**Kick-off: tray-tending robot**

We tend machines by the shift for small electronics and laboratory plants, and we build and repair our own equipment. Night shifts are hard to staff. We need a mobile manipulator: a self-driving base with a cabinet, a lifting shelf and a six-axis arm with a gripper. It parks beside a machine and moves trays between shelf and machine.

- **Volume and cost:** 60 a year, at a build cost under €45,000. Our shop does sheet metal and machining, on three-axis mills. Tooling for the whole product: €50,000 at most.
- **Size:** at most 750 mm wide, 1,050 mm long and 250 kg.
- **Trays:** 160 mm wide, on inset feet 12 mm high, up to 2 kg full. Machine tables are 800 to 1,100 mm high. The tray's middle must reach 450 mm beyond the robot's side. The base parks to ±10 mm; trays must land within 1 mm.
- **Arm:** 5 kg at the flange, hand included. Tool flange ISO 9409-1-50-4-M6. The arm must also fit our bench stands: four M8 on a 146 mm circle.
- **Shelf:** 250 N on at least 350 x 400 mm. Its top must serve racks from 450 to 820 mm. Empty trays ride on the base.
- **Travel:** 1 m/s, ramps of 4%, dry indoor floors. 5.5 hours on a charge, from a 51.2 V battery that suits our chargers.
- **People** walk all round it. It must notice them on every side, have an emergency stop within reach on both sides (IEC 60204-1, category 1), and leave finger gaps to ISO 13854 where the shelf closes on something. If its drives fail, two people push it clear.
- **Service:** our technicians change any arm joint on site, with hand tools, within two hours.

**Design reasoning**

**The tray table sets the shoulder height**

With the tool down, the wrist stands well above the table: 94 mm from joint to flange, 350 mm to the fingers' ends, and up to 16 mm more because the fingers swing down as they close. At a 1,100 mm table that puts the wrist at 1,560 mm.

An arm on the base's deck, at 290 mm, has its shoulder at 412 mm. Its links of 408 and 376 mm can't span the 1,148 mm between. So the arm stands on the cabinet, on a platform at 1,186 mm, with its shoulder at 1,308 mm. Level reach is then √(784² − 252²) + 102.5 = 845 mm, or about 520 mm beyond the robot's side.

At rest, the arm can't tip the machine sideways. The arm's 125 N m at most (below) meet 166 kg x 9.81 x 0.197 m = 321 N m from the rest of the machine, with the castors swivelled inward. The far drive wheel, pressed down by its spring (below), takes 400 N x 0.447 m = 179 N m off that, which still leaves 142. A hard stop with the arm stretched sideways can ask up to the reducer's 204 N m, enough to rock the machine. So before release the arm controller must be given limits on speed and braking in that reach, still to be worked out and tested; moves and stops there will take longer. The scanners' fields, and the delay before torque goes off, must allow for the longest of these stops.

**Six joints from two modules**

A sealed bought arm would leave our technicians unable to repair the dearest item. Six different joints would multiply patterns and spares. I use two sizes, three of each, built round bought hollow strain wave reducers and frameless motors.

- **Shoulder:** the payload asks 5 x 9.81 x 0.887 = 44 N m, and the arm itself about 70 by estimated masses: 114 N m together with the tool down, and about 125 with it level. The reducer allows 140 average and 204 peak. The motor gives 2.4 x 100 x 0.65 = 156 N m. At 150°/s it turns at 2,500 rpm, within its 2,600.
- **Wrist, tool down:** about 7 N m against 14 rated.
- **Wrist, tool level:** about 16 N m, from hand and tray at 0.2 and 0.43 m. That is over the rating and under half the 35 peak, so the arm may only swing through it.

Crossed roller bearings in the reducers take the tilting. Each joint has a spring-applied brake and an absolute encoder at its output.

**Fingers that carry**

Holding a 2 kg tray by friction takes 20 / (2 x 0.15) = 67 N a side, and twice that with a margin, which can buckle a thin tray. Two cranked fingers of 5 mm S355 end in 22 mm toes that go under the tray's edges. Open, the toes stand 182 mm apart and clear a 160 mm tray. The gripper's full 160 N at a tip gives 160 x 170 / (30 x 5² / 6) = 218 MPa where the jaw lets go, under the 355 MPa yield. A camera beside the gripper corrects the ±10 mm of parking.

**Keeping the wheels on the floor**

Wheels that drive sideways need four drives and dislike thresholds. Two driven wheels on one axle, with four castors, turn on the spot for half the drives.

Castors 335 mm ahead of and 365 mm behind the axle would lift a rigid drive wheel 7 mm off the floor at the foot of a 4% ramp. So each wheel hangs on a milled arm, 200 mm long, that drops 12 and rises 10 mm. Its pivot is 50 mm above the floor, so that traction changes the wheel's load by only a quarter of itself.

The spring gives 230 N, which with the drive's weight loads the wheel with 230 x 295 / 200 + 60 = 400 N. Climbing loaded takes 215 x 9.81 x 0.06 = 127 N, or 5 N m a wheel against 23 rated. Braking at 1.2 m/s² takes 258 N and so lightens each wheel by 32 N. At a friction of 0.5 the two still grip with 2 x 368 x 0.5 = 368 N.

**Seeing people all round**

Scanners on opposite corners would have to stand out past the skirt to look along both sides, where they'd be knocked. I put one in the middle of each end, behind a slot 35 mm high. Each sweeps 270°, so at that height all structure must stay inside the square that has the scanners for corners.

The chassis walls therefore shrink to 440 mm long there, and the cabinet's rear bolts overhang them by 90 mm. Battery and electronics sit below the beams or inside the square.

**A shelf that can't fall**

A scissor lift would fill the deck where empty trays ride. A shelf hung from a belt drops if the belt breaks. Two aluminium arms pass through slots in the front panel to a carriage on two size 15 rails. The tray load hangs 291 mm in front of the screw that lifts it, and puts 250 x 0.291 / 0.070 / 2 = 520 N on each rail block.

A 16 x 5 ball screw lifts it. Shelf and load, about 350 N, turn the screw back with 0.25 N m. A 0.6 N m brake on the screw itself holds that without the belt. The lift drive is rated at 1,000 N.

The bearing plates at the screw's ends sit on two dowels each, one in a hole and one in a slot, since two holes 180 mm apart wouldn't always match from piece to piece.

**Cabinet and castings at 60 a year**

The walls of a load-bearing cabinet, 1.49 m² of 4 mm sheet, weigh 47 kg. Four 40 x 40 x 4 posts with 1.5 mm skins weigh 33 kg and leave both sides and the rear open for service. Frame and chassis are welded from laser-cut steel and tube, which our shop makes without tooling.

The joint housings number 180 a year in each size. Milled from solid they'd be mostly chips, and die-casting tools would eat the tooling budget. Sand-cast A356 needs only patterns and cores, and asks for machining stock and open pockets. The caps justify moulds, which split along the slanted rim and need no slides.

**Power, leads and stops**

A 51.2 V, 40 Ah battery holds 2,048 Wh, which allows a mean of 372 W over 5.5 hours. It hangs low in a well.

A 48 V pair and a CAN lead run through the hollow joints from board to board. Only the camera's cable needs an outside hose. It ends on the last joint's housing, so that the tool turns freely.

On an emergency stop the drives ramp down, then torque goes off, the contactors open and the brakes close.

**Building it, and changing a joint**

1. Weld the chassis, ream and tap its pivot lugs in line, and fit castors and drives.
2. Add electronics, skirts and rear deck.
3. Bolt on the frame, set in the finished lift, then the panels and shelf.
4. Couple the arm from the foot outward.
5. Lower the battery in and close the front deck. Both come out forwards under the shelf.

To change a joint, the technician takes off its cap and its neighbours' and frees the wires. Each of its two couplings is then parted the same way: take off the rubber band and slit ring, or unscrew the collar and slide it back, loosen ten screws from the side, back out a locating screw and twist by 11°.

**What holds and what doesn't**

- **Cost and tooling:** not costed. Quotes for all parts and tools have to be summed against both limits. Shared modules, sand castings and laser-cut parts serve both.
- **Size:** met, 645 x 912 mm over the safety edges.
- **Mass:** met by estimate at 190 kg; the pieces may add up to 210. To be weighed.
- **Trays and reach:** reach met, 520 mm at the highest table. The arm must rise as the fingers close. The toes fit only if the feet are inset by more than 22 mm, which has to be asked.
- **Landing within 1 mm:** the errors of camera, joints and castors have to be summed, then tested.
- **5 kg at the flange:** met with the tool down; missed for continuous work with it level, at 16 N m against 14. The wrist needs a stronger reducer, unless the buyer, still to be asked, can do without such work.
- **Tool flange and bench circle:** met, four M6 on 50 mm and four 9 mm holes on 146 mm.
- **Shelf:** met, 250 N on 410 x 494 mm, from 401 to 920 mm. Trays on the deck block its lowest stretch.
- **Empty trays on the base:** met for trays up to 65 mm high while the shelf works at 450 mm, with 25 mm left for fingers.
- **Speed:** met, 1.26 m/s.
- **4% ramp:** climbing met. Full braking downhill takes 258 + 84 = 342 N of a grip of 357, too close on an assumed friction. At its foot the wheel load falls to about 260 N, too little for full braking, so the base must slow down in both places. To be tested.
- **Dry floors:** met; the ventilation slots suit nothing wetter.
- **5.5 hours:** the mean of all loads has to be worked out, and tested against 372 W. **51.2 V:** met. **Our chargers:** not shown; they must end at 58.4 V and give at most 30 A.
- **All-round sight:** met in layout, but for a triangle about 100 mm deep at the middle of each side, where only the safety edge feels a foot. That gap stays open, and needs a sensor on each side. **Stop buttons on both sides:** met. **Category 1:** missed with the arm stretched sideways, where a hard stop can rock the machine. The arm's limits on speed and braking there have to be worked out, and from its longest stop the scanners' fields and the torque delay. All stops are then to be tested.
- **Finger gaps:** met with 35 mm at the slots' lower ends and 28 mm over the tray stop. The 25 mm at the upper ends leaves nothing for tolerances or the buffers' give, so the slots must be lengthened. A whole hand isn't safe under the shelf, so safety edges and a slow last 100 mm are to cover it; their stopping distance has to be worked out.
- **Pushing:** a button opens the wheel brakes. Fed by the main battery alone it would fail when that is flat, so a small battery of 10 Wh lies in its supply. With a fifth lost on the way, that holds two brakes of about 10 W open for 10 x 0.8 / 20 = 0.4 hours. It charges while the main switch is on, and technicians try the button at every service with that switch off. Force to be tested.
- **Joint change in two hours:** to be tested.

Three details need care in production: the edges of panels and decks must be broken, the current-sensing tracks on the drive boards want checking, and the tool board's terminal sits in solid copper, is hard to solder and needs thermal reliefs. Bare sheet edges cut hands, so the drawings must call for all of them to be deburred and rounded to at least 0.3 mm before painting. The model still lacks the arm's limits on speed and braking, and the scanner fields and torque delay to match them.

design.py (build123d, millimetres) builds the pieces and their assembly, and ends with product, the parts list, where each made piece names the folder of its shop programs. Its other words: bodies: what moves as one, the first standing still; joins: how the copies of a body hold; joints: a tree, each at 0 in the pose drawn; stops: copies that meet at the end of a range; loops: pins that close a linkage; couples: gears, screws, belts and cables; rolls: how it runs on the floor; springs: their two ends; cables: drawn only; order: each copy with the way it comes from, and how far; show: about six seconds of the product at work; along: threaded on before the wire is fixed; carries: the load of its use; yearly: how many are made in a year; spec: the ratings, loads, sizes and flows of such a product; drives: what moves each axis; tools: tool points with their payload. Part 1 of 5:

FILE: design.py
"""Mobile manipulator: a differential-drive base, a cabinet with a lifting shelf, and a six-axis arm with a gripper."""
import math
from dataclasses import dataclass

from build123d import *


# ---- Base: origin on the floor under its middle, front toward -y
BASE_L, BASE_W, BASE_R = 880, 610, 90
DECK_Z, DECK_T = 290, 6
UNDER_DECK = DECK_Z - DECK_T
SKIN_T = 1.5  # skirts, band and cabinet panels
SEAM = 0.3  # half the gap between two skins
SKIRT_Z, SLOT_Z, BAND_Z = 62, 202, 237  # the scanners look out between the last two
SLOT_END = 100  # the slots stop this far from the middle of each side
FLOOR_T, FLOOR_SIDE, FLOOR_END = 2, 262, 368  # floor of the slot and its inner edges
RING_T, RING_W = 5, 42  # ring that hangs the band under the deck
BUMPER_Z, BUMPER_D, BUMPER_OUT, JOINER_L, JOINER_T = 70, 22, 16, 60, 1.5
LIGHT_L, LIGHT_H, LIGHT_T, LIGHT_Z = 190, 16, 4, 246
BAND_STOP = (130, 259)  # y and z of the right stop button
SKIRT_END_SCREW, SKIRT_SIDE_SCREW = (80, 88), (190, 163)
TRAY_Z, TRAY_T, TRAY_R = 122, 4, 4  # underside of the chassis tray
TRAY_TOP = TRAY_Z + TRAY_T
TRAY_X, TRAY_Y = BASE_W / 2 - SKIN_T, BASE_L / 2 - SKIN_T
WALL_X, WALL_T, WALL_L, WALL_FOOT_L, WALL_FLANGE = 176, 3, 680, 760, 80
# Each scanner sweeps 270 degrees: at the height of the slots nothing stands outside the square that has the two scanners for corners
WALL_WEB, SCAN_FLOOR = 220, SLOT_Z - FLOOR_T - 2  # half length of the walls at that height, and the top of all that lies outside
BULKHEAD_ROWS, BULKHEAD_AT = (-99, WALL_WEB - WALL_T), (60, 232)  # y of their front faces; x and z of their grommets
AIR_ROWS = (150, 162, 174, 186)
WHEEL_D, WHEEL_W, TRACK, AXLE_D = 160, 40, 500, 20
AXLE_Z = WHEEL_D / 2
SWING_X, SWING_T, SWING_BOSS = 213.5, 25, 70  # middle plane, thickness and boss of a swing arm
PIVOT_Y, PIVOT_Z, PIVOT_D, PIVOT_M, BUSH_D, BUSH_RIM, LUG_T = -200, 50, 12, 10, 16, 2, 10  # long and low, so that traction hardly lifts the wheel
LUG_GAP = SWING_T + 2 * BUSH_RIM + 0.6  # between the two lugs of a pivot
SWING_RANGE, SWING_WINDOW = (-3.4, 2.83), (188, -60, 48)  # the wheel drops 12 and rises 10; inner edge and ends of the tray's window over the boss
SPRING_Y, SPRING_SEAT, TAIL_T, ROD_L = 95, 64, 14, 90
SPRING_D, SPRING_WIRE, SPRING_COILS, SPRING_FREE = 24, 3, 10, 84  # 230 N as fitted, which loads its wheel with 400 N
SPRING_L = TRAY_Z - SPRING_SEAT
DRIVE_NOSE, DRIVE_PITCH = 50, 52  # pilot and screw square of a wheel drive
CASTOR_X, CASTOR_ROWS = 225, (365, -335)  # the rear pair stands far back, under the cabinet
CASTOR_HOLES, CASTOR_D, CASTOR_TRAIL, PAD_T = (70, 50), 75, 28, 12
CASTOR_H = TRAY_Z - PAD_T
SCANNER_Y, SCANNER_Z, SCANNER_EARS = 402, 150, 76
MOTOR_CABLE_AT, MOTOR_CABLE_D, CHARGE_Y = (100, 165), 28, 360
BATTERY, BATTERY_Y, BATTERY_EAR, BATTERY_PLAY = (290, 255, 140), -235, 25, 2  # it hangs by its ears, under the scanners' beams
BATTERY_PLUG, WELL_T = (-130, 245), 2  # y of the plug's face and z of its top
BATTERY_Z = SCAN_FLOOR - BATTERY[2]
MAIN_SWITCH, MAIN_SWITCH_AT, DIAL_D, RELEASE_X, REAR_CONTROLS_Z = (60, 50, 68), (-120, 400), 44, 120, 162  # in the rear skirt

# ---- Cabinet: its pieces have their origin on the floor under its middle
CAB_W, CAB_D, CAB_R, CAB_Y = 580, 300, 45, 235
CAB_TOP, PLATFORM_Z, PLATFORM_X, RAMP_X = 1176, 1186, 143, 160
COVER_T, COVER_FLANGE = 2, 90
PANEL_X, PANEL_SCREW_X, LIP_SCREW_X = 213, 204, 224
PANEL_ROWS = [302 + 108 * k for k in range(9)]
SILL_SCREWS, TAB_SCREWS, COVER_SCREWS = ((-77, 77), 311), ((-118, 0, 118), 1177), ((-65, 0, 65), 1163)
SLOT_X, SLOT_W, SLOT_FROM, SLOT_TO = 108, 22, 305, 1007
POCKET, POCKET_Z, POCKET_DEEP = 100, 1060, 32  # recess of the stop button
GLAND_AT, KEY_AT, SOCKET_AT = (-182, 28), (212, -38), (-190, -47)
SOCKET_D, SOCKET_PITCH, SOCKET_FLANGE = 13, 28, 4
SIDE_SILL, SIDE_SILL_PITCH = (20, 190, 20), 170  # holds the foot of each side panel
SIDE_SILL_X = CAB_W / 2 - SKIN_T - SIDE_SILL[0] / 2
POST, POST_WALL, POST_R, POST_X = 40, 4, 6, 214
INSIDE_Y = CAB_D / 2 - SKIN_T
POST_Y = INSIDE_Y - POST / 2
FRAME_Z, HEAD_Z, HEAD_T, SILL_H, SILL_T = DECK_Z + 5, 1156, 8, 30, 5
POST_TOP = CAB_TOP - COVER_T
FRAME_BOLT_Y, HARNESS_AT, HARNESS_D = 75, (156, -80), 36
DECK_GAP, DECK_WINDOW = 1, (290, 110, 15)  # between the two decks; air way from the base
ARM_PLATE_W, ARM_PLATE_BOLTS, ARM_PLATE_SUNK = 270, (220, 240), 9
FAN_X, FAN_Z, FAN_PITCH = 80, 1040, 71.5
BUTTON_HOLE = 22.5  # IEC 60947-5-1, 22 mm
STOP_X, STOP_Y, STOP_H, STOP_T = 131, -19.5, 14, 2  # tray stop on the deck, from the cabinet's front

# ---- Lift: its pieces have their origin on the floor under the middle of the front panel
LIFT_UP, LIFT_DOWN = 74, 445  # the shelf arms stay 25 or more from both ends of their slots, ISO 13854
SHELF_W, SHELF_FRONT, SHELF_BACK, SHELF_R, SHELF_Z, SHELF_T = 410, -506, -12, 35, 846, 8
GROOVES, GROOVE_W, GROOVE_DEEP = (-102, -250, -405), 22, 1
SPACER, SPACER_T, SPACER_ROWS, SPACER_HOLES = 46, 12, (-50, -204), (32, 30)
BRACKET_T, BRACKET_TIP, BRACKET_LOW, BRACKET_HIGH = 18, -504, 785, 908
BRACKET_TOP = SHELF_Z - SHELF_T - SPACER_T
BRACKET_SCREWS = (857, 897)
BAR_T, BAR_SCREWS, SENSOR_Z = 10, (793, 806), 807
TRIP_W, TRIP_H, TRIP_ENDS = 10, 8, (BRACKET_TIP + 12, -30)  # safety edges under the shelf arms and behind the crossbar
CARRIAGE_Y, CARRIAGE_T, CARRIAGE_W, CARRIAGE_H = 58, 12, 240, 156
RAIL_X, RAIL_Z, RAIL_L, RAIL_PITCH, GUIDE_H, BLOCK_ROWS, BLOCK_HOLES = 70, 330, 700, 60, 28, (820, 890), 26  # size 15 rails
RAIL_Y, RAIL_W, RAIL_SEAT = CARRIAGE_Y + CARRIAGE_T + GUIDE_H, 15, 2  # each rail lies against the inner shoulder of its milled seat
BACK_Y, BACK_T, LIFT_W, LIFT_DOWEL = RAIL_Y - RAIL_SEAT, 10, 260, 5
DOWEL_SLOT_PLAY, DOWEL_SLOT_TRAVEL, DOWEL_SLOT_DEEP = 0.04, 1, 9  # slot for each bearing plate's left dowel: room across, each way along, and depth
LOWER_T, UPPER_Z, UPPER_T, BUFFER_H, BUFFER_X = 15, 1045, 12, 30, 45
LOWER_TOP, UPPER_TOP = FRAME_Z + LOWER_T, UPPER_Z + UPPER_T
SCREW_Y, SCREW_D, SCREW_LEAD, NUT_Z, NUT_H, NUT_D = 32, 16, 5, 830, 30, 28
LOWER_BEARING, BEARING_PLAY = (10, 26, 8), 0.02  # its outer ring floats in an H7 seat
SUPPORT_PILOT, SUPPORT_FLANGE = (36, 17), 10  # FK12
SCREW_BRAKE, SCREW_BRAKE_SEAT = (24, 14, 21), (12, 11)  # radius, height, screw circle; diameter and flats of its seat
BELT_PITCH, SCREW_TEETH, MOTOR_TEETH, BELT_SPAN, BELT_Z = 5, 30, 20, 112.2, 1074  # HTD 5M, 350 long
MOTOR_SUNK, MOTOR_SHAFT = 7, (14, 30)  # 60 frame
MOTOR_KEY, SCREW_KEY, KEY_L = (5, 3), (3, 1.8), 16  # DIN 6885: width, and depth in the shaft
MOTOR_Y, MOTOR_Z = SCREW_Y + BELT_SPAN, UPPER_Z + MOTOR_SUNK
GUARD_X, GUARD_H, GUARD_T, GUARD_FRONT, GUARD_BACK, GUARD_FOOT = 32, 41, 1.5, 8, MOTOR_Y + 36, 52  # belt guard
PILLAR_AT, LIMIT_X, LIMIT_ROWS = (162, 70), -105, (352, 1003)
CARRIAGE_CLIP, BACK_CLIP, CLIP_OFF, LOOP_Z = 877, 990, (10, 3.2), 600  # hanging loops of the shelf's two leads
DIN_Z, DIN_L = 800, 240  # IEC 60715 rail, 35 x 7.5

# ---- Arm
ARM_Y = -45  # from the middle of the cabinet
SHOULDER_H, UPPER_ARM, FOREARM, ELBOW_OFFSET, FLANGE_REACH = 122, 408, 376, 121.5, 94
POSE_YAW, POSE_UPPER, POSE_FORE, POSE_WRIST = 7, 32, -5, -3  # degrees about z, then above level
JOINT_RANGE, RATIO = 175, 100
FOOT_D, FOOT_T, FOOT_PCD, FOOT_PIN = 172, 20, 146, 6
UPPER_TUBE_D, FORE_TUBE_D, TUBE_WALL, BOND = 82, 72, 3, 0.15  # BOND: glue line
COLLAR_L, COLLAR_SCREW_Z, SPIGOT_L = 27, 19, 30
ELBOW_NECK, TRIM_L, FORE_COLLAR = 66, 2.5, 16.5
FORE_PIN, FORE_PIN_ANGLES = 4, (180, 270)  # two dowels clock and hold each glued end of the forearm, under and behind it
UPPER_CLAMP, FORE_CLAMP, HOSE_D, HOSE_OFF = 138, 186, 24, 98
# The hose ends on the housing of J6, so that the tool turns freely under it: place and seat of its fitting, the saddle's wall and screws
HOSE_END, HOSE_END_H, HOSE_SEAT, HOSE_PLATE, SADDLE_T, SADDLE_SCREWS = (-60, -45), 30, -42, 4, 6, (-30, -16)
COUPLING_SCREWS, TWIST, PILOT_H = 10, 11, 5  # keyhole coupling
LOCATOR_Z = -3  # its locating screw
LARGE_HUB_R, LARGE_HUB_ROOT = 42, 2  # hub of the large output flange, which backs the plate close to its screws, and the chamfer at its root
PILLAR_ANGLES, LEAD_ANGLE, BOARD_T = (60, 180, 300), 120, 2
WAVE_H, WAVE_FREE, PLATE_SPIGOT = 1, 2, 3.5  # wave washer on the rear motor bearing, as fitted and free; spigot of the end plate
TUBE_SEAT, WRIST_OUTLET = 1, (0, -17)  # shoulder under the wire tube; fused terminal on the large boards
CAP_WALL, CAP_GAP, CAP_SCREW_HEAD = 2.5, 0.2, 6.2
RING_SLIT, RING_WALL = 2, 1.5  # of each cover ring
TOOL_FACE_D, TOOL_BORE, TOOL_PCD, TOOL_PIN = 63, 31.5, 50, 6  # ISO 9409-1-50-4-M6
TOOL_BOARD_R, TOOL_BOARD_Z, TOOL_BOARD_HOLES, TOOL_SOCKET_Z, TOOL_PLUG_X = 22.5, -17, 17.5, -11, -15
TOOL_PAD_R, TOOL_PAD_W, TOOL_PAD_H, TOOL_RELIEF_R = 13, 6, 3, 3.5  # two pads hold the board off the floor: their inner end, width, height and corners
TOOL_CAN_AT = (0, 3)  # CAN socket on the tool board
TOOL_TVS_AT = (TOOL_PLUG_X - 0.5, -7)  # TVS array of the RS-485 pair, beside the gripper's plug


@dataclass(frozen=True)
class Module:
    """Sizes of one joint size. z runs along the joint toward its cap, x toward the side face; they cross at the origin."""
    name: str
    r: float  # barrel
    face: float  # side face
    end: float  # output end of the housing
    gap: float  # between two housings
    top: float  # top of the cap
    rim: tuple  # slanted rim: its height opposite the side face, and next to it
    blend: float
    locator: float  # angle of the locating screw in the side face, from the cap's side
    m: int  # coupling screws, their circle, the pilot, and the flange's plate
    ring: float
    pilot: float
    plate: float
    cavity: float  # radius of the room under the cap
    channel: tuple  # wire channel: floor, width, end
    reducer: tuple  # flange radius, screw circle and body radius as on hollow units SHG-25 and SHG-14; output radius, output circle, screws in each circle
    seat: float  # where the reducer's flange bears
    body: float  # the reducer's body, beyond the seat
    stator: tuple  # radius, bore radius, lower face, stack, end winding
    rotor: float  # radius of the rotor's seat
    hub: tuple  # screws of the motor shaft: thread, circle
    bearing: tuple  # bore, outside, width
    wave_t: float  # thickness of its wave washer
    deck: float  # seat of the end plate
    deck_t: tuple  # the end plate's rim and hub
    brake: tuple  # radius, height, screw circle
    tube: tuple  # wire tube: outside and inside diameter
    tube_bearing: tuple  # carries the wire tube's free end: bore, outside, width
    pillars: tuple  # circle, lower and upper length
    board: float
    wire: float  # diameter of the bus wires
    terminals: tuple  # on the board: x of the two supply terminals, their pitch, height of their mouths
    sockets: tuple  # the two CAN sockets; radius of the motor terminal, and of the brake and encoder sockets

    side = property(lambda s: s.r - 1)
    flange_z = property(lambda s: -s.end - s.gap)
    flange_r = property(lambda s: s.r - 2.4)
    output_z = property(lambda s: s.seat - 5 * s.m)
    input_z = property(lambda s: s.seat + s.body + 5)
    hub_z = property(lambda s: s.stator[2] + s.stator[3] + 0.5)
    brake_z = property(lambda s: s.deck + s.deck_t[1])
    bearing_z = property(lambda s: s.deck - WAVE_H)
    reader_z = property(lambda s: s.brake_z + s.brake[1] + 4)
    ring_z = property(lambda s: s.reader_z + s.tube_bearing[2])
    board_z = property(lambda s: s.deck + s.deck_t[0] + s.pillars[1])
    boss_z = property(lambda s: s.board_z + BOARD_T + s.pillars[2])
    slope = property(lambda s: math.degrees(math.atan2(s.rim[1] - s.rim[0], 2 * s.r)))
    brake_seat = property(lambda s: s.bearing[0] - 0.6)  # diameter, with two flats
    brake_flats = property(lambda s: s.bearing[0] - 1.8)


# From "m" on
LARGE = Module("Large", r=59, face=64, end=67, gap=9.5, top=80, rim=(32, 62), blend=5, locator=0, m=4, ring=50.5, pilot=44, plate=4, cavity=54, channel=(48.5, 12, 36),
               reducer=(55, 51, 45, 37, 28.5, 12), seat=-46, body=26, stator=(42.5, 31.5, -11.5, 23, 5.5), rotor=25.5, hub=(3, 18), bearing=(25, 37, 7), wave_t=0.5,
               deck=20, deck_t=(4, 9), brake=(38, 16, 33), tube=(15, 11), tube_bearing=(15, 21, 4), pillars=(47.5, 32, 16), board=52, wire=3,
               terminals=(16, 35, 5.08, 5.5), sockets=((8, 25), (35, 19), 35, 33))
SMALL = Module("Small", r=38.5, face=43, end=51, gap=8.5, top=62, rim=(21, 43), blend=3.5, locator=36, m=3, ring=31.5, pilot=26.5, plate=3.5, cavity=34.5, channel=(29.5, 10, 23),
               reducer=(35, 32, 27, 22.5, 17, 8), seat=-36, body=18.5, stator=(25, 17.5, -7, 14, 4), rotor=13, hub=(2, 10.5), bearing=(15, 24, 5), wave_t=0.25,
               deck=15, deck_t=(3, 6.5), brake=(24, 12, 20.5), tube=(10, 8), tube_bearing=(10, 15, 4), pillars=(29.5, 27, 10), board=33.5, wire=2.2,
               terminals=(11, 20, 3.5, 4), sockets=((5, 18), (20, 13), 21.5, 18))
FOOT_H = SHOULDER_H + LARGE.flange_z
ELBOW_Z = -ELBOW_OFFSET - LARGE.flange_z  # forearm axis, from the elbow's face
TOOL_L = FLANGE_REACH + SMALL.flange_z
UPPER_TUBE_Z = 10  # where the tube starts on its flange
UPPER_TUBE_L = UPPER_ARM - 2 * (LARGE.face + UPPER_TUBE_Z)
FORE_TUBE_L = FOREARM - SMALL.face - FORE_COLLAR - ELBOW_NECK - 2 * TRIM_L

# ---- Gripper: origin on the tool flange, fingers toward -z; pivots of the right finger as (x, z)
MOUNT_T, ADAPTER, ADAPTER_SCREW = 3, (76, 52, 18), (31, -15)
CAMERA_AT, CAMERA_HOLES = (8, 48), 60
YOKE_PIN, ROCKER_PIN, ROCKER_ROOT, LINK_ROOT, LINK_REACH = (20, -60), (45.5, -88), (36.5, -102.5), (15.5, -111.5), (37.5, -36.5)
ROCKER_TIP, LINK_TIP = ((x + LINK_REACH[0], z + LINK_REACH[1]) for x, z in (ROCKER_ROOT, LINK_ROOT))
YOKE_TRAVEL = 24.5  # closes the fingers by 95
FINGER_T, FINGER_W, FINGER_X, FINGER_TOP, FINGER_KNEE, FINGER_OUT, FINGER_TIP = 5, 30, 51, -155, -193, 113, -345
FINGER_R = 1.5 * FINGER_T  # inside its bends
FINGER_TOE = 22  # reaches under the tray
FINGER_SCREWS, JAW_PAD = [(-8, -161), (8, -161)], 20
CASE_SCREW, LAMP_Z, LAMP_D = (30, -52), -26, 5

# ---- Bought electronics in flanged cases: length, width, height, x, y
CASES = {"Power unit": (130, 90, 75, -90, -46), "Wheel controller": (150, 90, 45, 80, -46), "Inertial sensor": (40, 24, 20, 0, 13), "Release battery": (90, 24, 65, -100, 13),
         "Computer": (150, 100, 55, -80, 77), "Safety controller": (110, 100, 60, 98, 77)}  # all their screws lie under the front deck
CONTROLLER, CONTROLLER_Y, EAR, EAR_T = (340, 160, 402), 48, 14, 3  # the arm's controller
DIN_UNITS = {"Lift drive": (50, 110, 150, -95), "Router": (45, 80, 110, -45), "Arm contactor": (45, 85, 90, 3),  # width, depth, height, x
             "Converter": (40, 114, 125, 51), "Fuse terminals": (40, 55, 80, 96)}

# ---- Screw sizes
PITCH = {2: 0.4, 3: 0.5, 4: 0.7, 5: 0.8, 6: 1, 8: 1.25, 10: 1.5, 12: 1.75}
CLEAR = {2: 2.4, 3: 3.4, 4: 4.5, 5: 5.5, 6: 6.6, 8: 9, 10: 11}  # ISO 273
CAP_HEAD = {2: 3.8, 3: 5.5, 4: 7, 5: 8.5, 6: 10, 8: 13, 10: 16}  # ISO 4762
HEX_HEAD = {3: (5.5, 2), 4: (7, 2.8), 8: (13, 5.3), 10: (16, 6.4)}  # ISO 4017
WELD_NUTS = {4: (9, 3.5), 5: (10, 4), 10: (17, 8)}  # DIN 929
SUNK = 2.24  # head of ISO 10642, in diameters

UP, DOWN = (Align.CENTER, Align.CENTER, Align.MIN), (Align.CENTER, Align.CENTER, Align.MAX)
X, Y, Z = Vector(1, 0, 0), Vector(0, 1, 0), Vector(0, 0, 1)
SIDES = (1, -1)


# ======================================================================== Features
def spot(x, y, z, out=Z):
    """A place on a face, with its z pointing out of the metal."""
    return Location(Plane((x, y, z), z_dir=out))


def polar(r, angle):
    return r * math.cos(math.radians(angle)), r * math.sin(math.radians(angle))


def circle(r, count, z, out=Z, start=0):
    return [spot(*polar(r, start + 360 * k / count), z, out) for k in range(count)]


def radial(r, angle, z):
    return spot(*polar(r, angle), z, Vector(*polar(1, angle), 0))


def grid(dx, dy, x=0, y=0):
    return [(x + i * dx / 2, y + j * dy / 2) for i in SIDES for j in SIDES]


def mirrored(points):
    return [(s * x, y) for x, y in points for s in SIDES]


def flat(points, z, out=Z):
    return [spot(x, y, z, out) for x, y in points]


def upright(points, y, out=-Y):
    return [spot(x, y, z, out) for x, z in points]


def lifted(spots, by):
    return [at * Pos(0, 0, by) for at in spots]


def block(x0, x1, y0, y1, z0, z1, mode=Mode.ADD):
    with Locations(((x0 + x1) / 2, (y0 + y1) / 2, (z0 + z1) / 2)):
        Box(abs(x1 - x0), abs(y1 - y0), abs(z1 - z0), mode=mode)


def rod(spots, d, length):
    with Locations(*spots):
        Cylinder(d / 2, length, align=UP)


def holes(spots, d, depth):
    with Locations(*spots):
        Cylinder(d / 2, depth, align=DOWN, mode=Mode.SUBTRACT)


def tapped(spots, m, depth):
    """A blind thread, with its core hole two pitches deeper."""
    holes(spots, m, depth)
    holes(spots, m - PITCH[m], depth + 2 * PITCH[m])


def countersunk(spots, m, depth):
    holes(spots, CLEAR[m], depth)
    with Locations(*spots):
        Cone(CLEAR[m] / 2, SUNK * m / 2, (SUNK * m - CLEAR[m]) / 2, align=DOWN, mode=Mode.SUBTRACT)


def counterbored(spots, m, sunk, depth):
    holes(spots, CLEAR[m], depth)
    holes(spots, CAP_HEAD[m] + 1 if m != 3 else 6, sunk)


def outline(points):
    """A polygon; a third number rounds that corner."""
    with BuildSketch(mode=Mode.PRIVATE) as sketch:
        with BuildLine():
            Polyline(*[p[:2] for p in points], close=True)
        make_face()
        for x, y, r in (p for p in points if len(p) > 2):
            fillet(sketch.vertices().sort_by_distance((x, y, 0))[0], r)
    return sketch.sketch


def prism(shape, plane, start, end, mode=Mode.ADD):
    extrude(plane.offset(start) * shape, amount=end - start, dir=plane.z_dir, mode=mode)


def turned(points, mode=Mode.ADD):
    """Revolves (radius, z) points about z; a third number chamfers that corner."""
    cut = []
    for before, p, after in zip([points[-1], *points], points, [*points[1:], points[0]]):
        here = Vector(*p[:2])
        cut += [tuple(here + (Vector(*q[:2]) - here).normalized() * p[2])[:2] for q in (before, after)] if len(p) > 2 else [p]
    revolve(Plane.XZ * outline(cut), Axis.Z, mode=mode)


def ring(r0, r1, z0, z1, mode=Mode.ADD):
    turned([(r0, z0), (r1, z0), (r1, z1), (r0, z1)], mode)


def bent(points, t, r):
    """Section of bent sheet, t thick to the left of the line through the points, with the inner radius r."""
    ways = [(Vector(*b) - Vector(*a)).normalized() for a, b in zip(points, points[1:])]
    near, far = [], []
    for p, a, b in zip(points, [ways[0], *ways], [*ways, ways[-1]]):
        q = Vector(*p) + Z.cross(a + b) * (t / (1 + a.dot(b)))
        turn = a.cross(b).Z
        near.append((*p, r + t * (turn > 0)) if abs(turn) > 1e-6 else p)
        far.append((q.X, q.Y, r + t * (turn < 0)) if abs(turn) > 1e-6 else (q.X, q.Y))
    return outline(near + far[::-1])


def rounded(w, h, r, x=0, y=0):
    return outline([(x + i * w / 2, y + j * h / 2, r) for i, j in ((1, 1), (-1, 1), (-1, -1), (1, -1))])


def slot(a, b, d):
    with BuildSketch(mode=Mode.PRIVATE) as sketch:
        SlotCenterPoint(((a[0] + b[0]) / 2, (a[1] + b[1]) / 2), b, d)
    return sketch.sketch


def hexagon(flats, z0, z1, mode=Mode.ADD):
    prism(outline([polar(flats / math.sqrt(3), 60 * k) for k in range(6)]), Plane.XY, z0, z1, mode)


FRONT = Plane((0, 0, 0), x_dir=X, z_dir=-Y)  # x and z, seen from the front; its offsets are -y
SIDE = Plane.YZ  # y and z, seen from the right


# ======================================================================== Standard parts
def make_screw(standard, m, length):
    with BuildPart() as screw:
        tip = [(0, -length), (m / 2, -length, 0.12 * m)]
        if standard == "ISO4762":
            turned([*tip, (m / 2, 0), (CAP_HEAD[m] / 2, 0), (CAP_HEAD[m] / 2, m, 0.08 * m), (0, m)])
            hexagon(0.78 * m, 0.45 * m, m, Mode.SUBTRACT)
        elif standard == "ISO7380":
            r = 0.95 * m if m < 6 else 0.875 * m
            turned([*tip, (m / 2, 0), (r, 0), (r, 0.09 * m), (0.78 * r, 0.33 * m), (0.42 * m, 0.55 * m), (0, 0.55 * m)])
            hexagon(0.62 * m, 0.2 * m, m, Mode.SUBTRACT)
        elif standard == "ISO10642":
            turned([*tip, (m / 2, (1 - SUNK) * m / 2), (SUNK * m / 2, 0), (0, 0)])
            hexagon(0.62 * m, -0.4 * m, 0, Mode.SUBTRACT)
        elif standard == "ISO4017":
            turned([*tip, (m / 2, 0), (0, 0)])
            hexagon(HEX_HEAD[m][0], 0, HEX_HEAD[m][1])
        else:
            turned([*tip, (m / 2, 0), (0, 0)])
            hexagon(m / 2, -0.55 * m, 0, Mode.SUBTRACT)
    return screw.part


def make_nut(m, flats, height):
    with BuildPart() as nut:
        hexagon(flats, 0, height)
        Hole(m / 2)
    return nut.part


def make_lock_nut():
    """ISO 7040 M8."""
    with BuildPart() as nut:
        hexagon(13, 0, 6.8)
        turned([(0, 6.8), (6.1, 6.8), (6.1, 9.2, 0.9), (0, 9.2)])
        Hole(4)
    return nut.part


def make_sleeve(bore, d, length):
    with BuildPart() as sleeve:
        ring(bore / 2, d / 2, 0, length)
    return sleeve.part


def make_dowel(d, length):
    with BuildPart() as pin:
        turned([(0, 0), (d / 2, 0, d / 10), (d / 2, length, d / 10), (0, length)])
    return pin.part


def make_shoulder_screw(d, length, m, thread):
    with BuildPart() as screw:
        turned([(0, -length - thread), (m / 2, -length - thread, 0.8), (m / 2, -length), (d / 2, -length), (d / 2, 0), (d / 2 + 3, 0), (d / 2 + 3, m - 1, 0.6), (0, m - 1)])
        hexagon(d / 2, 3, m, Mode.SUBTRACT)
    return screw.part


def make_bearing_ring(bore, d, width, outer):
    split, bead = (bore + 0.32 * (d - bore)) / 2, 0.6
    with BuildPart() as race:
        ring(*((split + 0.1, d / 2) if outer else (bore / 2, split)), 0, width)
        with Locations((0, 0, width / 2)):
            Torus(split + 0.05, bead + 0.04 * outer, mode=Mode.SUBTRACT if outer else Mode.ADD)
    return race.part


def make_standoff(length, stud):
    with BuildPart() as post:
        hexagon(5.5, 0, length)
        rod([spot(0, 0, 0, -Z)], 3, stud)
        holes([spot(0, 0, length)], 3, 8)
    return post.part


# ======================================================================== Base
def case_holes(length, width, x=0, y=0):
    """Screws in the ears of a flanged case: two on a small one, four on a large one."""
    return grid(length + EAR, width - 40, x, y) if width > 120 else [(x + s * (length + EAR) / 2, y) for s in SIDES]


def case_thread(width):
    return 5 if width > 120 else 4


END_SCREWS = upright(mirrored([SKIRT_END_SCREW]), -TRAY_Y) + [spot(s * TRAY_X, -SKIRT_SIDE_SCREW[0], SKIRT_SIDE_SCREW[1], s * X) for s in SIDES]
TURNS = (Rot(0, 0, 0), Rot(0, 0, 180))  # front and rear, right and left share their pieces
CHARGE_HOLES = mirrored([(50, CHARGE_Y)])
RING_SUNK = mirrored([(278, 72), (278, -111), (278, -300), (99, -405), (99, 415)])
RING_HIDDEN = grid(2 * SIDE_SILL_X, SIDE_SILL_PITCH, 0, CAB_Y)  # through the side sills: they carry the band while the front deck is off
RING_BUTTON = mirrored([(294, 2), (294, -214), (294, -333), (212, -413)])
WALL_SUNK = mirrored([(213, -110), (213, -165), (247, -10), (247, -185)])
STIFFENER_X, STIFFENER_ROWS = 99, (-12, -206)
DECK_TAPPED, DECK_PLAIN = mirrored([(196, -110), (196, -165)]), mirrored([(252, -365)])  # fixing points for tray nests
FRAME_BOLTS = grid(2 * POST_X, 2 * FRAME_BOLT_Y)
STOP_SCREWS = mirrored([(STOP_X + 17, STOP_Y)])
CAB_FRONT = CAB_Y - CAB_D / 2
BATTERY_SCREWS = grid(BATTERY[0] + BATTERY_EAR + 5, BATTERY[1] - 40, 0, BATTERY_Y)
WELL_W, WELL_L = (size + 2 * BATTERY_PLAY for size in BATTERY[:2])
MAIN_SWITCH_SCREWS = case_holes(*MAIN_SWITCH[:2], *MAIN_SWITCH_AT)
DIAL, RELEASE = (spot(x, BASE_L / 2, REAR_CONTROLS_Z, Y) for x in (MAIN_SWITCH_AT[0], RELEASE_X))
CASTORS = [(s * CASTOR_X, y) for s in SIDES for y in CASTOR_ROWS]
GROMMET_HOLE = 16
WALL_GROMMETS = [spot(WALL_X + WALL_T, y, LIGHT_Z + 2, X) for y in (-50, 0, 50)]  # leads of light bars, front scanner and stop button
BULKHEAD_GROMMETS = upright(mirrored([BULKHEAD_AT]), 0)


def make_chassis_tray():
    """Floor of the base, with its ends bent down and its sides bent up for the skirts."""
    x, y, bend, (inner, front, back) = TRAY_X, TRAY_Y, TRAY_T + TRAY_R, SWING_WINDOW
    with BuildPart() as tray:
        prism(rounded(2 * (x - bend - 2), 2 * (y - bend - 2), BASE_R - 10), Plane.XY, TRAY_Z, TRAY_TOP)
        prism(bent([(-x, 178), (-x, TRAY_Z), (x, TRAY_Z), (x, 178)], TRAY_T, TRAY_R), FRONT, -300, 300)
        prism(bent([(y, 74), (y, TRAY_TOP), (-y, TRAY_TOP), (-y, 74)], TRAY_T, TRAY_R), SIDE, -150, 150)
        for s in SIDES:
            prism(rounded(WHEEL_W + 10, WHEEL_D + 4, 6, s * TRACK / 2), Plane.XY, TRAY_Z, TRAY_TOP, Mode.SUBTRACT)
            prism(rounded(TRACK / 2 - inner, back - front, 6, s * (TRACK / 2 + inner) / 2, (front + back) / 2), Plane.XY, TRAY_Z, TRAY_TOP, Mode.SUBTRACT)
        prism(rounded(WELL_W, WELL_L, 3, 0, BATTERY_Y), Plane.XY, TRAY_Z, TRAY_TOP, Mode.SUBTRACT)
        holes(flat(mirrored([MOTOR_CABLE_AT]) + [(0, CHARGE_Y)], TRAY_TOP), MOTOR_CABLE_D, TRAY_T)
        holes(flat(mirrored([(SWING_X, SPRING_Y)]), TRAY_TOP), 8.2, TRAY_T)
        holes([turn * at for turn in TURNS for at in END_SCREWS] + flat(CHARGE_HOLES + MAIN_SWITCH_SCREWS, TRAY_TOP), 4, TRAY_T)
        for length, width, _, *at in CASES.values():
            holes(flat(case_holes(length, width, *at), TRAY_TOP), case_thread(width), TRAY_T)
        holes(flat(BATTERY_SCREWS, TRAY_TOP), CLEAR[5], TRAY_T)  # with weld nuts under them
    return tray.part


def make_chassis_wall(side):
    """Carries deck and cabinet, and is slotted from both ends for the scanners' beams."""
    with BuildPart() as wall:
        prism(bent([(WALL_X + WALL_FLANGE, UNDER_DECK), (WALL_X, UNDER_DECK), (WALL_X, TRAY_TOP)], WALL_T, WALL_T), FRONT, -WALL_L / 2, WALL_L / 2)
        block(WALL_X, WALL_X + WALL_T, -WALL_FOOT_L / 2, WALL_FOOT_L / 2, TRAY_TOP, SCAN_FLOOR)
        for s in SIDES:
            prism(outline([(s * WALL_WEB, SCAN_FLOOR, 8), (s * BASE_L, SCAN_FLOOR), (s * BASE_L, BAND_Z), (s * WALL_WEB, BAND_Z, 8)]), SIDE, WALL_X, WALL_X + WALL_T, Mode.SUBTRACT)
        for y in (-40, 60, 160):  # air inlets
            for z in AIR_ROWS:
                prism(slot((y - 30, z), (y + 30, z), 6), SIDE, WALL_X, WALL_X + WALL_T, Mode.SUBTRACT)
        holes(WALL_GROMMETS, GROMMET_HOLE, WALL_T)
        holes(flat(WALL_SUNK[::2], UNDER_DECK), CLEAR[5], WALL_T)
        holes(flat([(x, CAB_Y + y) for x, y in FRAME_BOLTS if x > 0], UNDER_DECK), CLEAR[10], WALL_T)
        if side < 0:
            mirror(about=Plane.YZ, mode=Mode.REPLACE)
    return wall.part


def make_bulkhead():
    """Ties the walls together before and behind the electronics; its front face lies on y = 0."""
    with BuildPart() as bulkhead:
        block(-WALL_X, WALL_X, 0, WALL_T, TRAY_TOP, UNDER_DECK - 1)
        for z in AIR_ROWS:
            prism(slot((-50, z), (50, z), 6), FRONT, -WALL_T, 0, Mode.SUBTRACT)
        holes(BULKHEAD_GROMMETS, MOTOR_CABLE_D, WALL_T)
    return bulkhead.part


def make_battery_well():
    """Guards the battery from below, and stiffens the tray round it."""
    t, floor = WELL_T, BATTERY_Z - BATTERY_PLAY - WELL_T
    with BuildPart() as well:
        for plane, across, along in ((FRONT, WELL_W, WELL_L), (SIDE, WELL_L, WELL_W)):
            h, flat_part = across / 2 + t, along / 2 - t - 0.5
            prism(bent([(-h, TRAY_Z), (-h, floor), (h, floor), (h, TRAY_Z)], t, t), plane, -flat_part, flat_part)
    return well.part


def make_grommet(hole, sheet):
    """Its flange lies on z = 0, and its barb catches behind the sheet."""
    r = hole / 2
    with BuildPart() as grommet:
        turned([(r - 2.5, 1.5), (r + 2, 1.5, 1), (r + 2, 0), (r, 0), (r, -sheet), (r + 0.7, -sheet), (r - 1, -sheet - 3), (r - 2.5, -sheet - 3)])
    return grommet.part


def make_castor_pad():
    with BuildPart() as pad:
        prism(rounded(100, 80, 15), Plane.XY, 0, PAD_T)
        holes(flat(grid(*CASTOR_HOLES), PAD_T), 8, PAD_T)
    return pad.part


def make_pivot_lug(bore):
    """One lug of each pair is tapped for the pivot screw."""
    with BuildPart() as lug:
        prism(outline([(-32, TRAY_Z - PIVOT_Z), (-16, -17, 14), (16, -17, 14), (32, TRAY_Z - PIVOT_Z)]), Plane.XY, -LUG_T / 2, LUG_T / 2)
        Hole(bore / 2)
    return lug.part


def make_scanner_bracket():
    high = SCANNER_Z - TRAY_TOP
    with BuildPart() as bracket:
        prism(bent([(58, 0), (58, high), (-58, high), (-58, 0)], TRAY_T, TRAY_R), FRONT, -24, 24)
        holes(flat(mirrored([(SCANNER_EARS / 2, 0)]), high), 4, TRAY_T)
    return bracket.part


def make_swing_arm():
    """Origin on the axle; x runs along the base, y up, z along the axle. Its flat back meets the tray at full rise."""
    b, seat, low, back = SWING_BOSS / 2, SPRING_SEAT - AXLE_Z, PIVOT_Z - AXLE_Z, SWING_WINDOW[1] - 18
    with BuildPart() as arm:
        prism(outline([(PIVOT_Y - 16, low - 16, 15), (PIVOT_Y + 30, low - 16, 30), (-b, -b, 30), (b, -b, 8), (b + 12, seat - TAIL_T, 12), (SPRING_Y + 18, seat - TAIL_T, 3),
                       (SPRING_Y + 18, seat, 3), (b, seat, 12), (b, b, 8), (back, b, 20), (PIVOT_Y - 16, low + 12, 15)]), Plane.XY, -SWING_T / 2, SWING_T / 2)
        holes(flat([(0, 0)], SWING_T / 2), DRIVE_NOSE, SWING_T)
        holes(flat([(PIVOT_Y, low)], SWING_T / 2), BUSH_D, SWING_T)
        holes(flat(grid(DRIVE_PITCH, DRIVE_PITCH), SWING_T / 2), CLEAR[6], SWING_T)
        holes([spot(SPRING_Y, seat, 0, Y)], 13, TAIL_T)
    return arm.part


def make_pivot_bush():
    with BuildPart() as bush:
        turned([(PIVOT_D / 2 + 0.03, BUSH_RIM), (11, BUSH_RIM), (11, 0), (BUSH_D / 2 + 0.02, 0), (BUSH_D / 2 + 0.02, -12, 0.4), (PIVOT_D / 2 + 0.03, -12)])
    return bush.part


def make_wheel_spring():
    return make_sleeve(SPRING_D - 2 * SPRING_WIRE, SPRING_D, SPRING_L)


WHEEL_FROM = TRACK / 2 - WHEEL_W / 2 - SWING_X + SWING_T / 2  # from the drive's flange to the wheel's hub
DRIVE_TAPS = flat(grid(DRIVE_PITCH, DRIVE_PITCH), 0)


def make_wheel_drive():
    """Planetary gear, servo, brake and encoder; its flange lies on z = 0."""
    with BuildPart() as drive:
        prism(rounded(68, 68, 8), Plane.XY, -10, 0)
        rod([spot(0, 0, 0)], DRIVE_NOSE - 0.04, SWING_T)
        rod([spot(0, 0, -10, -Z)], 60, 55)
        prism(rounded(60, 60, 8), Plane.XY, -195, -65)
        holes([spot(0, 0, SWING_T)], 25.1, 40)
        holes(DRIVE_TAPS, 6, 10)
    return drive.part


def make_wheel_drive_shaft():
    end = WHEEL_FROM + WHEEL_W - 1
    with BuildPart() as shaft:
        turned([(0, -14.8), (12.5, -14.8), (12.5, WHEEL_FROM), (AXLE_D / 2 - 0.01, WHEEL_FROM), (AXLE_D / 2 - 0.01, end, 1), (0, end)])
        block(6.5, 11, -3, 3, WHEEL_FROM + 4, WHEEL_FROM + 32, Mode.SUBTRACT)  # DIN 6885 keyway
        holes([spot(0, 0, end)], 8, 19)
    return shaft.part


def make_wheel_key():
    with BuildPart() as key:
        block(6.5, 12.5, -3, 3, WHEEL_FROM + 4, WHEEL_FROM + 32)
    return key.part


def make_drive_wheel():
    r, w = WHEEL_D / 2, WHEEL_W
    with BuildPart() as wheel:
        turned([(AXLE_D / 2, 0, 0.5), (20, 0), (22, 13), (58, 13), (60, 0), (r, 0, 3), (r, w, 3), (60, w), (58, w - 13), (22, w - 13), (20, w), (AXLE_D / 2, w)])
        block(0, 12.8, -3.01, 3.01, 0, w, Mode.SUBTRACT)
    return wheel.part


def make_castor_plate():
    with BuildPart() as plate:
        prism(rounded(90, 70, 8), Plane.XY, CASTOR_H - 5, CASTOR_H)
        turned([(0, CASTOR_H - 5), (27, CASTOR_H - 5), (27, CASTOR_H - 12), (8, CASTOR_H - 12), (8, CASTOR_H - 18.2), (13, CASTOR_H - 18.2), (13, CASTOR_H - 22), (0, CASTOR_H - 22)])
        holes(flat(grid(*CASTOR_HOLES), CASTOR_H), CLEAR[8], 5)
    return plate.part


def make_castor_fork():
    top, axle = CASTOR_H - 12.1, CASTOR_D / 2
    with BuildPart() as fork:
        prism(outline([(-22, top - 3), (24, top - 3), (CASTOR_TRAIL + 12, axle - 10, 8), (CASTOR_TRAIL - 12, axle - 10, 8)]), SIDE, -20, 20)
        block(-16.2, 16.2, -40, 60, 0, top - 6, Mode.SUBTRACT)
        ring(0, 29, top - 6, top)
        holes([spot(0, 0, top)], 16.1, 6)
        rod([spot(-23, CASTOR_TRAIL, axle, X)], 12, 46)
    return fork.part


def make_castor_wheel():
    r = CASTOR_D / 2
    with BuildPart() as wheel:
        turned([(6.04, -16), (12, -16), (13, -9), (26, -9), (27, -14), (r, -14, 3), (r, 14, 3), (27, 14), (26, 9), (13, 9), (12, 16), (6.04, 16)])
    return wheel.part


def half_skin(z0, z1):
    x, y = BASE_W / 2, BASE_L / 2
    prism(bent([(-x, -SEAM), (-x, -y), (x, -y), (x, -SEAM)], SKIN_T, BASE_R - SKIN_T), Plane.XY, z0, z1)


def skirt_skin():
    half_skin(SKIRT_Z, BAND_Z - 2 * SEAM)
    block(-BASE_W, BASE_W, -BASE_L, -SLOT_END, SLOT_Z, BAND_Z, Mode.SUBTRACT)
    holes(lifted(END_SCREWS, SKIN_T), CLEAR[4], SKIN_T)
    holes([spot(BASE_W / 2, -40, SKIRT_Z + 8, X)], 6, SKIN_T)  # lead of the safety edge


def make_skirt():
    with BuildPart() as skirt:
        skirt_skin()
    return skirt.part


def make_rear_skirt():
    """Drawn the same way round as the front one; it has openings for the main switch and the brake release."""
    with BuildPart() as skirt:
        skirt_skin()
        holes([TURNS[1] * DIAL], DIAL_D + 4, SKIN_T)
        holes([TURNS[1] * RELEASE], BUTTON_HOLE, SKIN_T)
    return skirt.part


def make_slot_floor():
    x, y, r = TRAY_X, TRAY_Y, BASE_R - SKIN_T
    half = [(27, -SCANNER_Y - 27, 26), (27, -FLOOR_END, 4), (FLOOR_SIDE, -FLOOR_END, 30), (FLOOR_SIDE, -SLOT_END), (x, -SLOT_END), (x, -y, r)]
    with BuildPart() as floor:
        prism(outline(half + [(-p[0], *p[1:]) for p in half[::-1]]), Plane.XY, SLOT_Z - FLOOR_T, SLOT_Z)
    return floor.part


LIGHT_LEADS = [spot(0, -BASE_L / 2, LIGHT_Z + 2, -Y), spot(BASE_W / 2, -50, LIGHT_Z + 2, X)]
BAND_BUTTON = spot(-BASE_W / 2, -BAND_STOP[0], BAND_STOP[1], -X)


def make_band():
    with BuildPart() as band:
        half_skin(BAND_Z, UNDER_DECK)
        holes(LIGHT_LEADS, 7, SKIN_T)
        holes([BAND_BUTTON], BUTTON_HOLE, SKIN_T)
    return band.part


def make_band_ring():
    with BuildPart() as frame:
        prism(rounded(2 * TRAY_X, 2 * TRAY_Y, BASE_R - SKIN_T), Plane.XY, UNDER_DECK - RING_T, UNDER_DECK)
        prism(rounded(2 * (TRAY_X - RING_W), 2 * (TRAY_Y - RING_W), BASE_R - RING_W), Plane.XY, 0, DECK_Z, Mode.SUBTRACT)
        holes(flat(RING_SUNK + RING_HIDDEN, UNDER_DECK), 5, RING_T)
        holes(flat(RING_BUTTON, UNDER_DECK), 4, RING_T)
    return frame.part


def deck(inset, mode):
    """The two decks part along the foot of the cabinet."""
    x, y, joint = CAB_W / 2 - inset, CAB_FRONT + inset, CAB_FRONT + CAB_R + 5 + inset
    half = [(x, y, CAB_R - inset), (x, joint), (BASE_W, joint), (BASE_W, BASE_L)]
    prism(rounded(BASE_W, BASE_L, BASE_R), Plane.XY, UNDER_DECK, DECK_Z)
    prism(outline(half + [(-p[0], *p[1:]) for p in half[::-1]]), Plane.XY, UNDER_DECK, DECK_Z, mode)


FRONT_SUNK = [p for p in RING_SUNK if p[1] < CAB_FRONT]
REAR_SUNK = [p for p in RING_SUNK if p[1] > CAB_FRONT]
STIFFENER_SCREWS = mirrored([(STIFFENER_X, y) for y in STIFFENER_ROWS])


def make_front_deck():
    """Comes off for the battery and the electronics, while the cabinet stands."""
    with BuildPart() as plate:
        deck(-DECK_GAP / 2, Mode.SUBTRACT)
        countersunk(flat(FRONT_SUNK + WALL_SUNK + STIFFENER_SCREWS, DECK_Z), 5, DECK_T)
        holes(flat(RING_BUTTON, DECK_Z), CLEAR[4], DECK_T)
        holes(flat(DECK_TAPPED, DECK_Z), 8, DECK_T)
        holes(flat(DECK_PLAIN, DECK_Z), CLEAR[6], DECK_T)
        holes(flat([(x, CAB_FRONT + y) for x, y in STOP_SCREWS], DECK_Z), 4, DECK_T)
    return plate.part


def make_rear_deck():
    with BuildPart() as plate:
        deck(DECK_GAP / 2, Mode.INTERSECT)
        prism(rounded(*DECK_WINDOW, 0, CAB_Y + CONTROLLER_Y), Plane.XY, UNDER_DECK, DECK_Z, Mode.SUBTRACT)
        countersunk(flat(REAR_SUNK, DECK_Z), 5, DECK_T)
        holes(flat(RING_HIDDEN, DECK_Z), CLEAR[5], DECK_T)
        holes(flat([(x, CAB_Y + y) for x, y in FRAME_BOLTS], DECK_Z), CLEAR[10], DECK_T)
        holes(flat([(x, CAB_Y + y) for x, y in mirrored([HARNESS_AT])], DECK_Z), HARNESS_D + 4, DECK_T)
        holes(flat([(x, CAB_Y + y) for x, y in FOOT_THREADS], DECK_Z), CLEAR[8], DECK_T)  # room for the tips of screws
    return plate.part


STIFFENER = (340, 25, 12)


def make_deck_stiffener():
    with BuildPart() as bar:
        Box(*STIFFENER, align=DOWN)
        holes(flat(mirrored([(STIFFENER_X, 0)]), 0), 5, STIFFENER[2])
    return bar.part


def edge_section(x, more=0):
    r, out = BUMPER_D / 2 + more, x + BUMPER_OUT + more
    return outline([(x, BUMPER_Z - r), (out, BUMPER_Z - r, r - 0.5), (out, BUMPER_Z + r, r - 0.5), (x, BUMPER_Z + r)])


def make_safety_edge():
    x, y = BASE_W / 2, BASE_L / 2
    with BuildPart() as edge:
        with BuildLine() as path:
            FilletPolyline((x, -SEAM, BUMPER_Z), (x, -y, BUMPER_Z), (-x, -y, BUMPER_Z), (-x, -SEAM, BUMPER_Z), radius=BASE_R)
        sweep(FRONT.offset(SEAM) * edge_section(x), path.line)
    return edge.part


def make_edge_joiner():
    """Covers the seam of the two safety edges."""
    with BuildPart() as joiner:
        prism(edge_section(BASE_W / 2, JOINER_T), FRONT, -JOINER_L / 2, JOINER_L / 2)
        prism(edge_section(BASE_W / 2), FRONT, -JOINER_L / 2, JOINER_L / 2, Mode.SUBTRACT)
    return joiner.part


def make_light_bar():
    with BuildPart() as bar:
        prism(rounded(LIGHT_L, LIGHT_H, 6), Plane.XY, 0, LIGHT_T)
        fillet(bar.faces().sort_by(Axis.Z)[-1].edges(), 2.5)
    return bar.part


def make_scanner():
    neck = SLOT_Z - FLOOR_T - SCANNER_Z - 2
    with BuildPart() as scanner:
        prism(rounded(60, 60, 6), Plane.XY, 0, neck)
        prism(rounded(SCANNER_EARS + EAR, 30, 4), Plane.XY, 0, EAR_T)
        turned([(0, neck), (25, neck), (25, neck + 12), (22, neck + 36, 2), (0, neck + 36)])
        holes(flat(mirrored([(SCANNER_EARS / 2, 0)]), EAR_T), CLEAR[4], EAR_T)
    return scanner.part


def make_case(length, width, height):
    """A bought electronic unit: a case with two ears, and a strip of sockets on top."""
    with BuildPart() as case:
        prism(rounded(length, width, 4), Plane.XY, 0, height - 6)
        prism(rounded(length + 2 * EAR, width - 10, 3), Plane.XY, 0, EAR_T)
        block(-0.42 * length, 0.42 * length, -9, 9, height - 6, height)
        holes(flat(case_holes(length, width), EAR_T), CLEAR[case_thread(width)], EAR_T)
    return case.part


def make_battery():
    """With a sunk handle at each side, and its plug."""
    (width, length, _), (plug_y, plug_top) = BATTERY, BATTERY_PLUG
    with BuildPart() as battery:
        prism(rounded(width, length, 4, 0, BATTERY_Y), Plane.XY, BATTERY_Z, SCAN_FLOOR)
        prism(rounded(width + 2 * BATTERY_EAR, length - 10, 3, 0, BATTERY_Y), Plane.XY, TRAY_TOP, TRAY_TOP + EAR_T)
        for s in SIDES:
            prism(rounded(64, 120, 10, s * 100, BATTERY_Y), Plane.XY, SCAN_FLOOR - 42, SCAN_FLOOR, Mode.SUBTRACT)
            rod([spot(s * 100, BATTERY_Y - 60, SCAN_FLOOR - 8, Y)], 14, 120)
        prism(rounded(36, 36, 4, -BULKHEAD_AT[0], plug_y - 18), Plane.XY, SCAN_FLOOR, plug_top)
        holes(flat(BATTERY_SCREWS, TRAY_TOP + EAR_T), CLEAR[5], EAR_T)
    return battery.part

def make_main_switch():
    """A breaker in a case; its dial takes a padlock, and stays behind the safety edge."""
    length, width, height = MAIN_SWITCH
    face, z = BASE_L / 2 - MAIN_SWITCH_AT[1], REAR_CONTROLS_Z - TRAY_TOP
    with BuildPart() as switch:
        prism(rounded(length, width, 4), Plane.XY, 0, height)
        prism(rounded(length + 2 * EAR, width - 10, 3), Plane.XY, 0, EAR_T)
        rod([spot(0, width / 2, z, Y)], DIAL_D, face - width / 2)
        prism(slot((0, z - 14), (0, z + 14), 10), FRONT, -face - 10, -face)
        holes(flat(case_holes(length, width), EAR_T), CLEAR[4], EAR_T)
    return switch.part


def make_brake_release():
    """A flush push button on a 22 mm neck."""
    with BuildPart() as button:
        turned([(0, -40), (10.5, -40), (10.5, -14), (11, -14), (11, 0), (14, 0), (14, 8, 1.5), (11, 8), (11, 7), (0, 7)])
    return button.part


def make_charging_shoe():
    with BuildPart() as shoe:
        prism(rounded(120, 50, 5), Plane.XY, -6, 0)
        block(-40, 40, -22, 22, -70, -6)
        for s in SIDES:
            block(s * 8, s * 36, -18, 18, -76, -70)
        holes(flat([(x, 0) for x, _ in CHARGE_HOLES], 0), CLEAR[4], 6)
    return shoe.part


def make_stop_button(d, height):
    """A mushroom on a 22 mm neck; the panel's face lies on z = 0."""
    with BuildPart() as button:
        turned([(0, -40), (10.5, -40), (10.5, -14), (11, -14), (11, 0), (14, 0), (14, height - 8), (d / 2, height - 8), (d / 2, height - 3), (d / 2 - 5, height - 0.6), (0, height)])
    return button.part


def make_tray_stop():
    x, t = STOP_X, STOP_T
    with BuildPart() as stop:
        prism(bent([(x + 29, t), (x, t), (x, STOP_H), (-x, STOP_H), (-x, t), (-x - 29, t)], t, t), FRONT, -STOP_Y - 16.5, -STOP_Y + 16.5)
        holes(flat(STOP_SCREWS, t), CLEAR[4], t)
        holes(flat(BUFFER_SCREWS, STOP_H), CLEAR[4], t)
    return stop.part


BUFFER_SCREWS, TRAY_BUFFER = mirrored([(84, STOP_Y)]), (250, 45, STOP_H - STOP_T)


def make_tray_buffer():
    with BuildPart() as bar:
        Box(*TRAY_BUFFER, align=UP)
        holes(flat([(x, 8) for x, _ in BUFFER_SCREWS], TRAY_BUFFER[2]), 4, TRAY_BUFFER[2])
    return bar.part


# ======================================================================== Cabinet
FOOT_BOLTS = [polar(FOOT_PCD / 2, 45 + 90 * k) for k in range(4)]
FOOT_PINS = mirrored([(FOOT_PCD / 2, 0)])
LOWER_BOLTS = mirrored([(118, 22), (118, 64)])  # in the lift's coordinates
PANEL_SCREWS = mirrored([(PANEL_SCREW_X, z) for z in PANEL_ROWS]) + [(x, z) for row, z in (SILL_SCREWS, TAB_SCREWS) for x in row]
LIP_SCREWS = [spot(LIP_SCREW_X, s * CAB_D / 2, z, s * Y) for s in SIDES for z in (PANEL_ROWS[0], PANEL_ROWS[-1])]
TOP_SCREWS = [spot(CAB_W / 2, y, COVER_SCREWS[1], X) for y in COVER_SCREWS[0]]
LOW_SCREWS = [spot(CAB_W / 2, y, PANEL_ROWS[0], X) for y in COVER_SCREWS[0]]
SOCKET_SCREWS = mirrored([(SOCKET_PITCH / 2, 0)])
FAN_SCREWS = [p for s in SIDES for p in grid(FAN_PITCH, FAN_PITCH, s * FAN_X, FAN_Z)]


def on_arm(points):
    return [(x, y + ARM_Y) for x, y in points]


def in_cabinet(points):
    """From the lift's coordinates to the cabinet's."""
    return [(x, y - CAB_D / 2) for x, y in points]


FOOT_THREADS = in_cabinet(LOWER_BOLTS) + case_holes(*CONTROLLER[:2], 0, CONTROLLER_Y)


def make_frame_foot():
    t = FRAME_Z - DECK_Z
    with BuildPart() as foot:
        prism(rounded(2 * POST_X + POST + 16, 2 * INSIDE_Y, 3), Plane.XY, DECK_Z, FRAME_Z)
        prism(rounded(*DECK_WINDOW, 0, CONTROLLER_Y), Plane.XY, DECK_Z, FRAME_Z, Mode.SUBTRACT)
        holes(flat(FRAME_BOLTS, FRAME_Z), CLEAR[10], t)
        holes(flat(mirrored([HARNESS_AT]), FRAME_Z), HARNESS_D, t)
        holes(flat(FOOT_THREADS, FRAME_Z), 5, t)
    return foot.part


def make_frame_post(side):
    """Its drilled wall faces -y."""
    with BuildPart() as post:
        prism(rounded(POST, POST, POST_R), Plane.XY, FRAME_Z, POST_TOP)
        prism(rounded(POST - 2 * POST_WALL, POST - 2 * POST_WALL, POST_R - POST_WALL), Plane.XY, FRAME_Z, POST_TOP, Mode.SUBTRACT)
        rows = [(PANEL_SCREW_X, z) for z in PANEL_ROWS] + [(LIP_SCREW_X, z) for z in (PANEL_ROWS[0], PANEL_ROWS[-1])]
        holes(upright([(side * (x - POST_X), z) for x, z in rows], -POST / 2), 4, POST_WALL)
    return post.part


SILL_L = 2 * POST_X - POST


def make_frame_sill():
    with BuildPart() as sill:
        block(-SILL_L / 2, SILL_L / 2, -INSIDE_Y, SILL_T - INSIDE_Y, FRAME_Z, FRAME_Z + SILL_H)
        holes(upright([(x, SILL_SCREWS[1]) for x in SILL_SCREWS[0]], -INSIDE_Y), 4, SILL_T)
    return sill.part
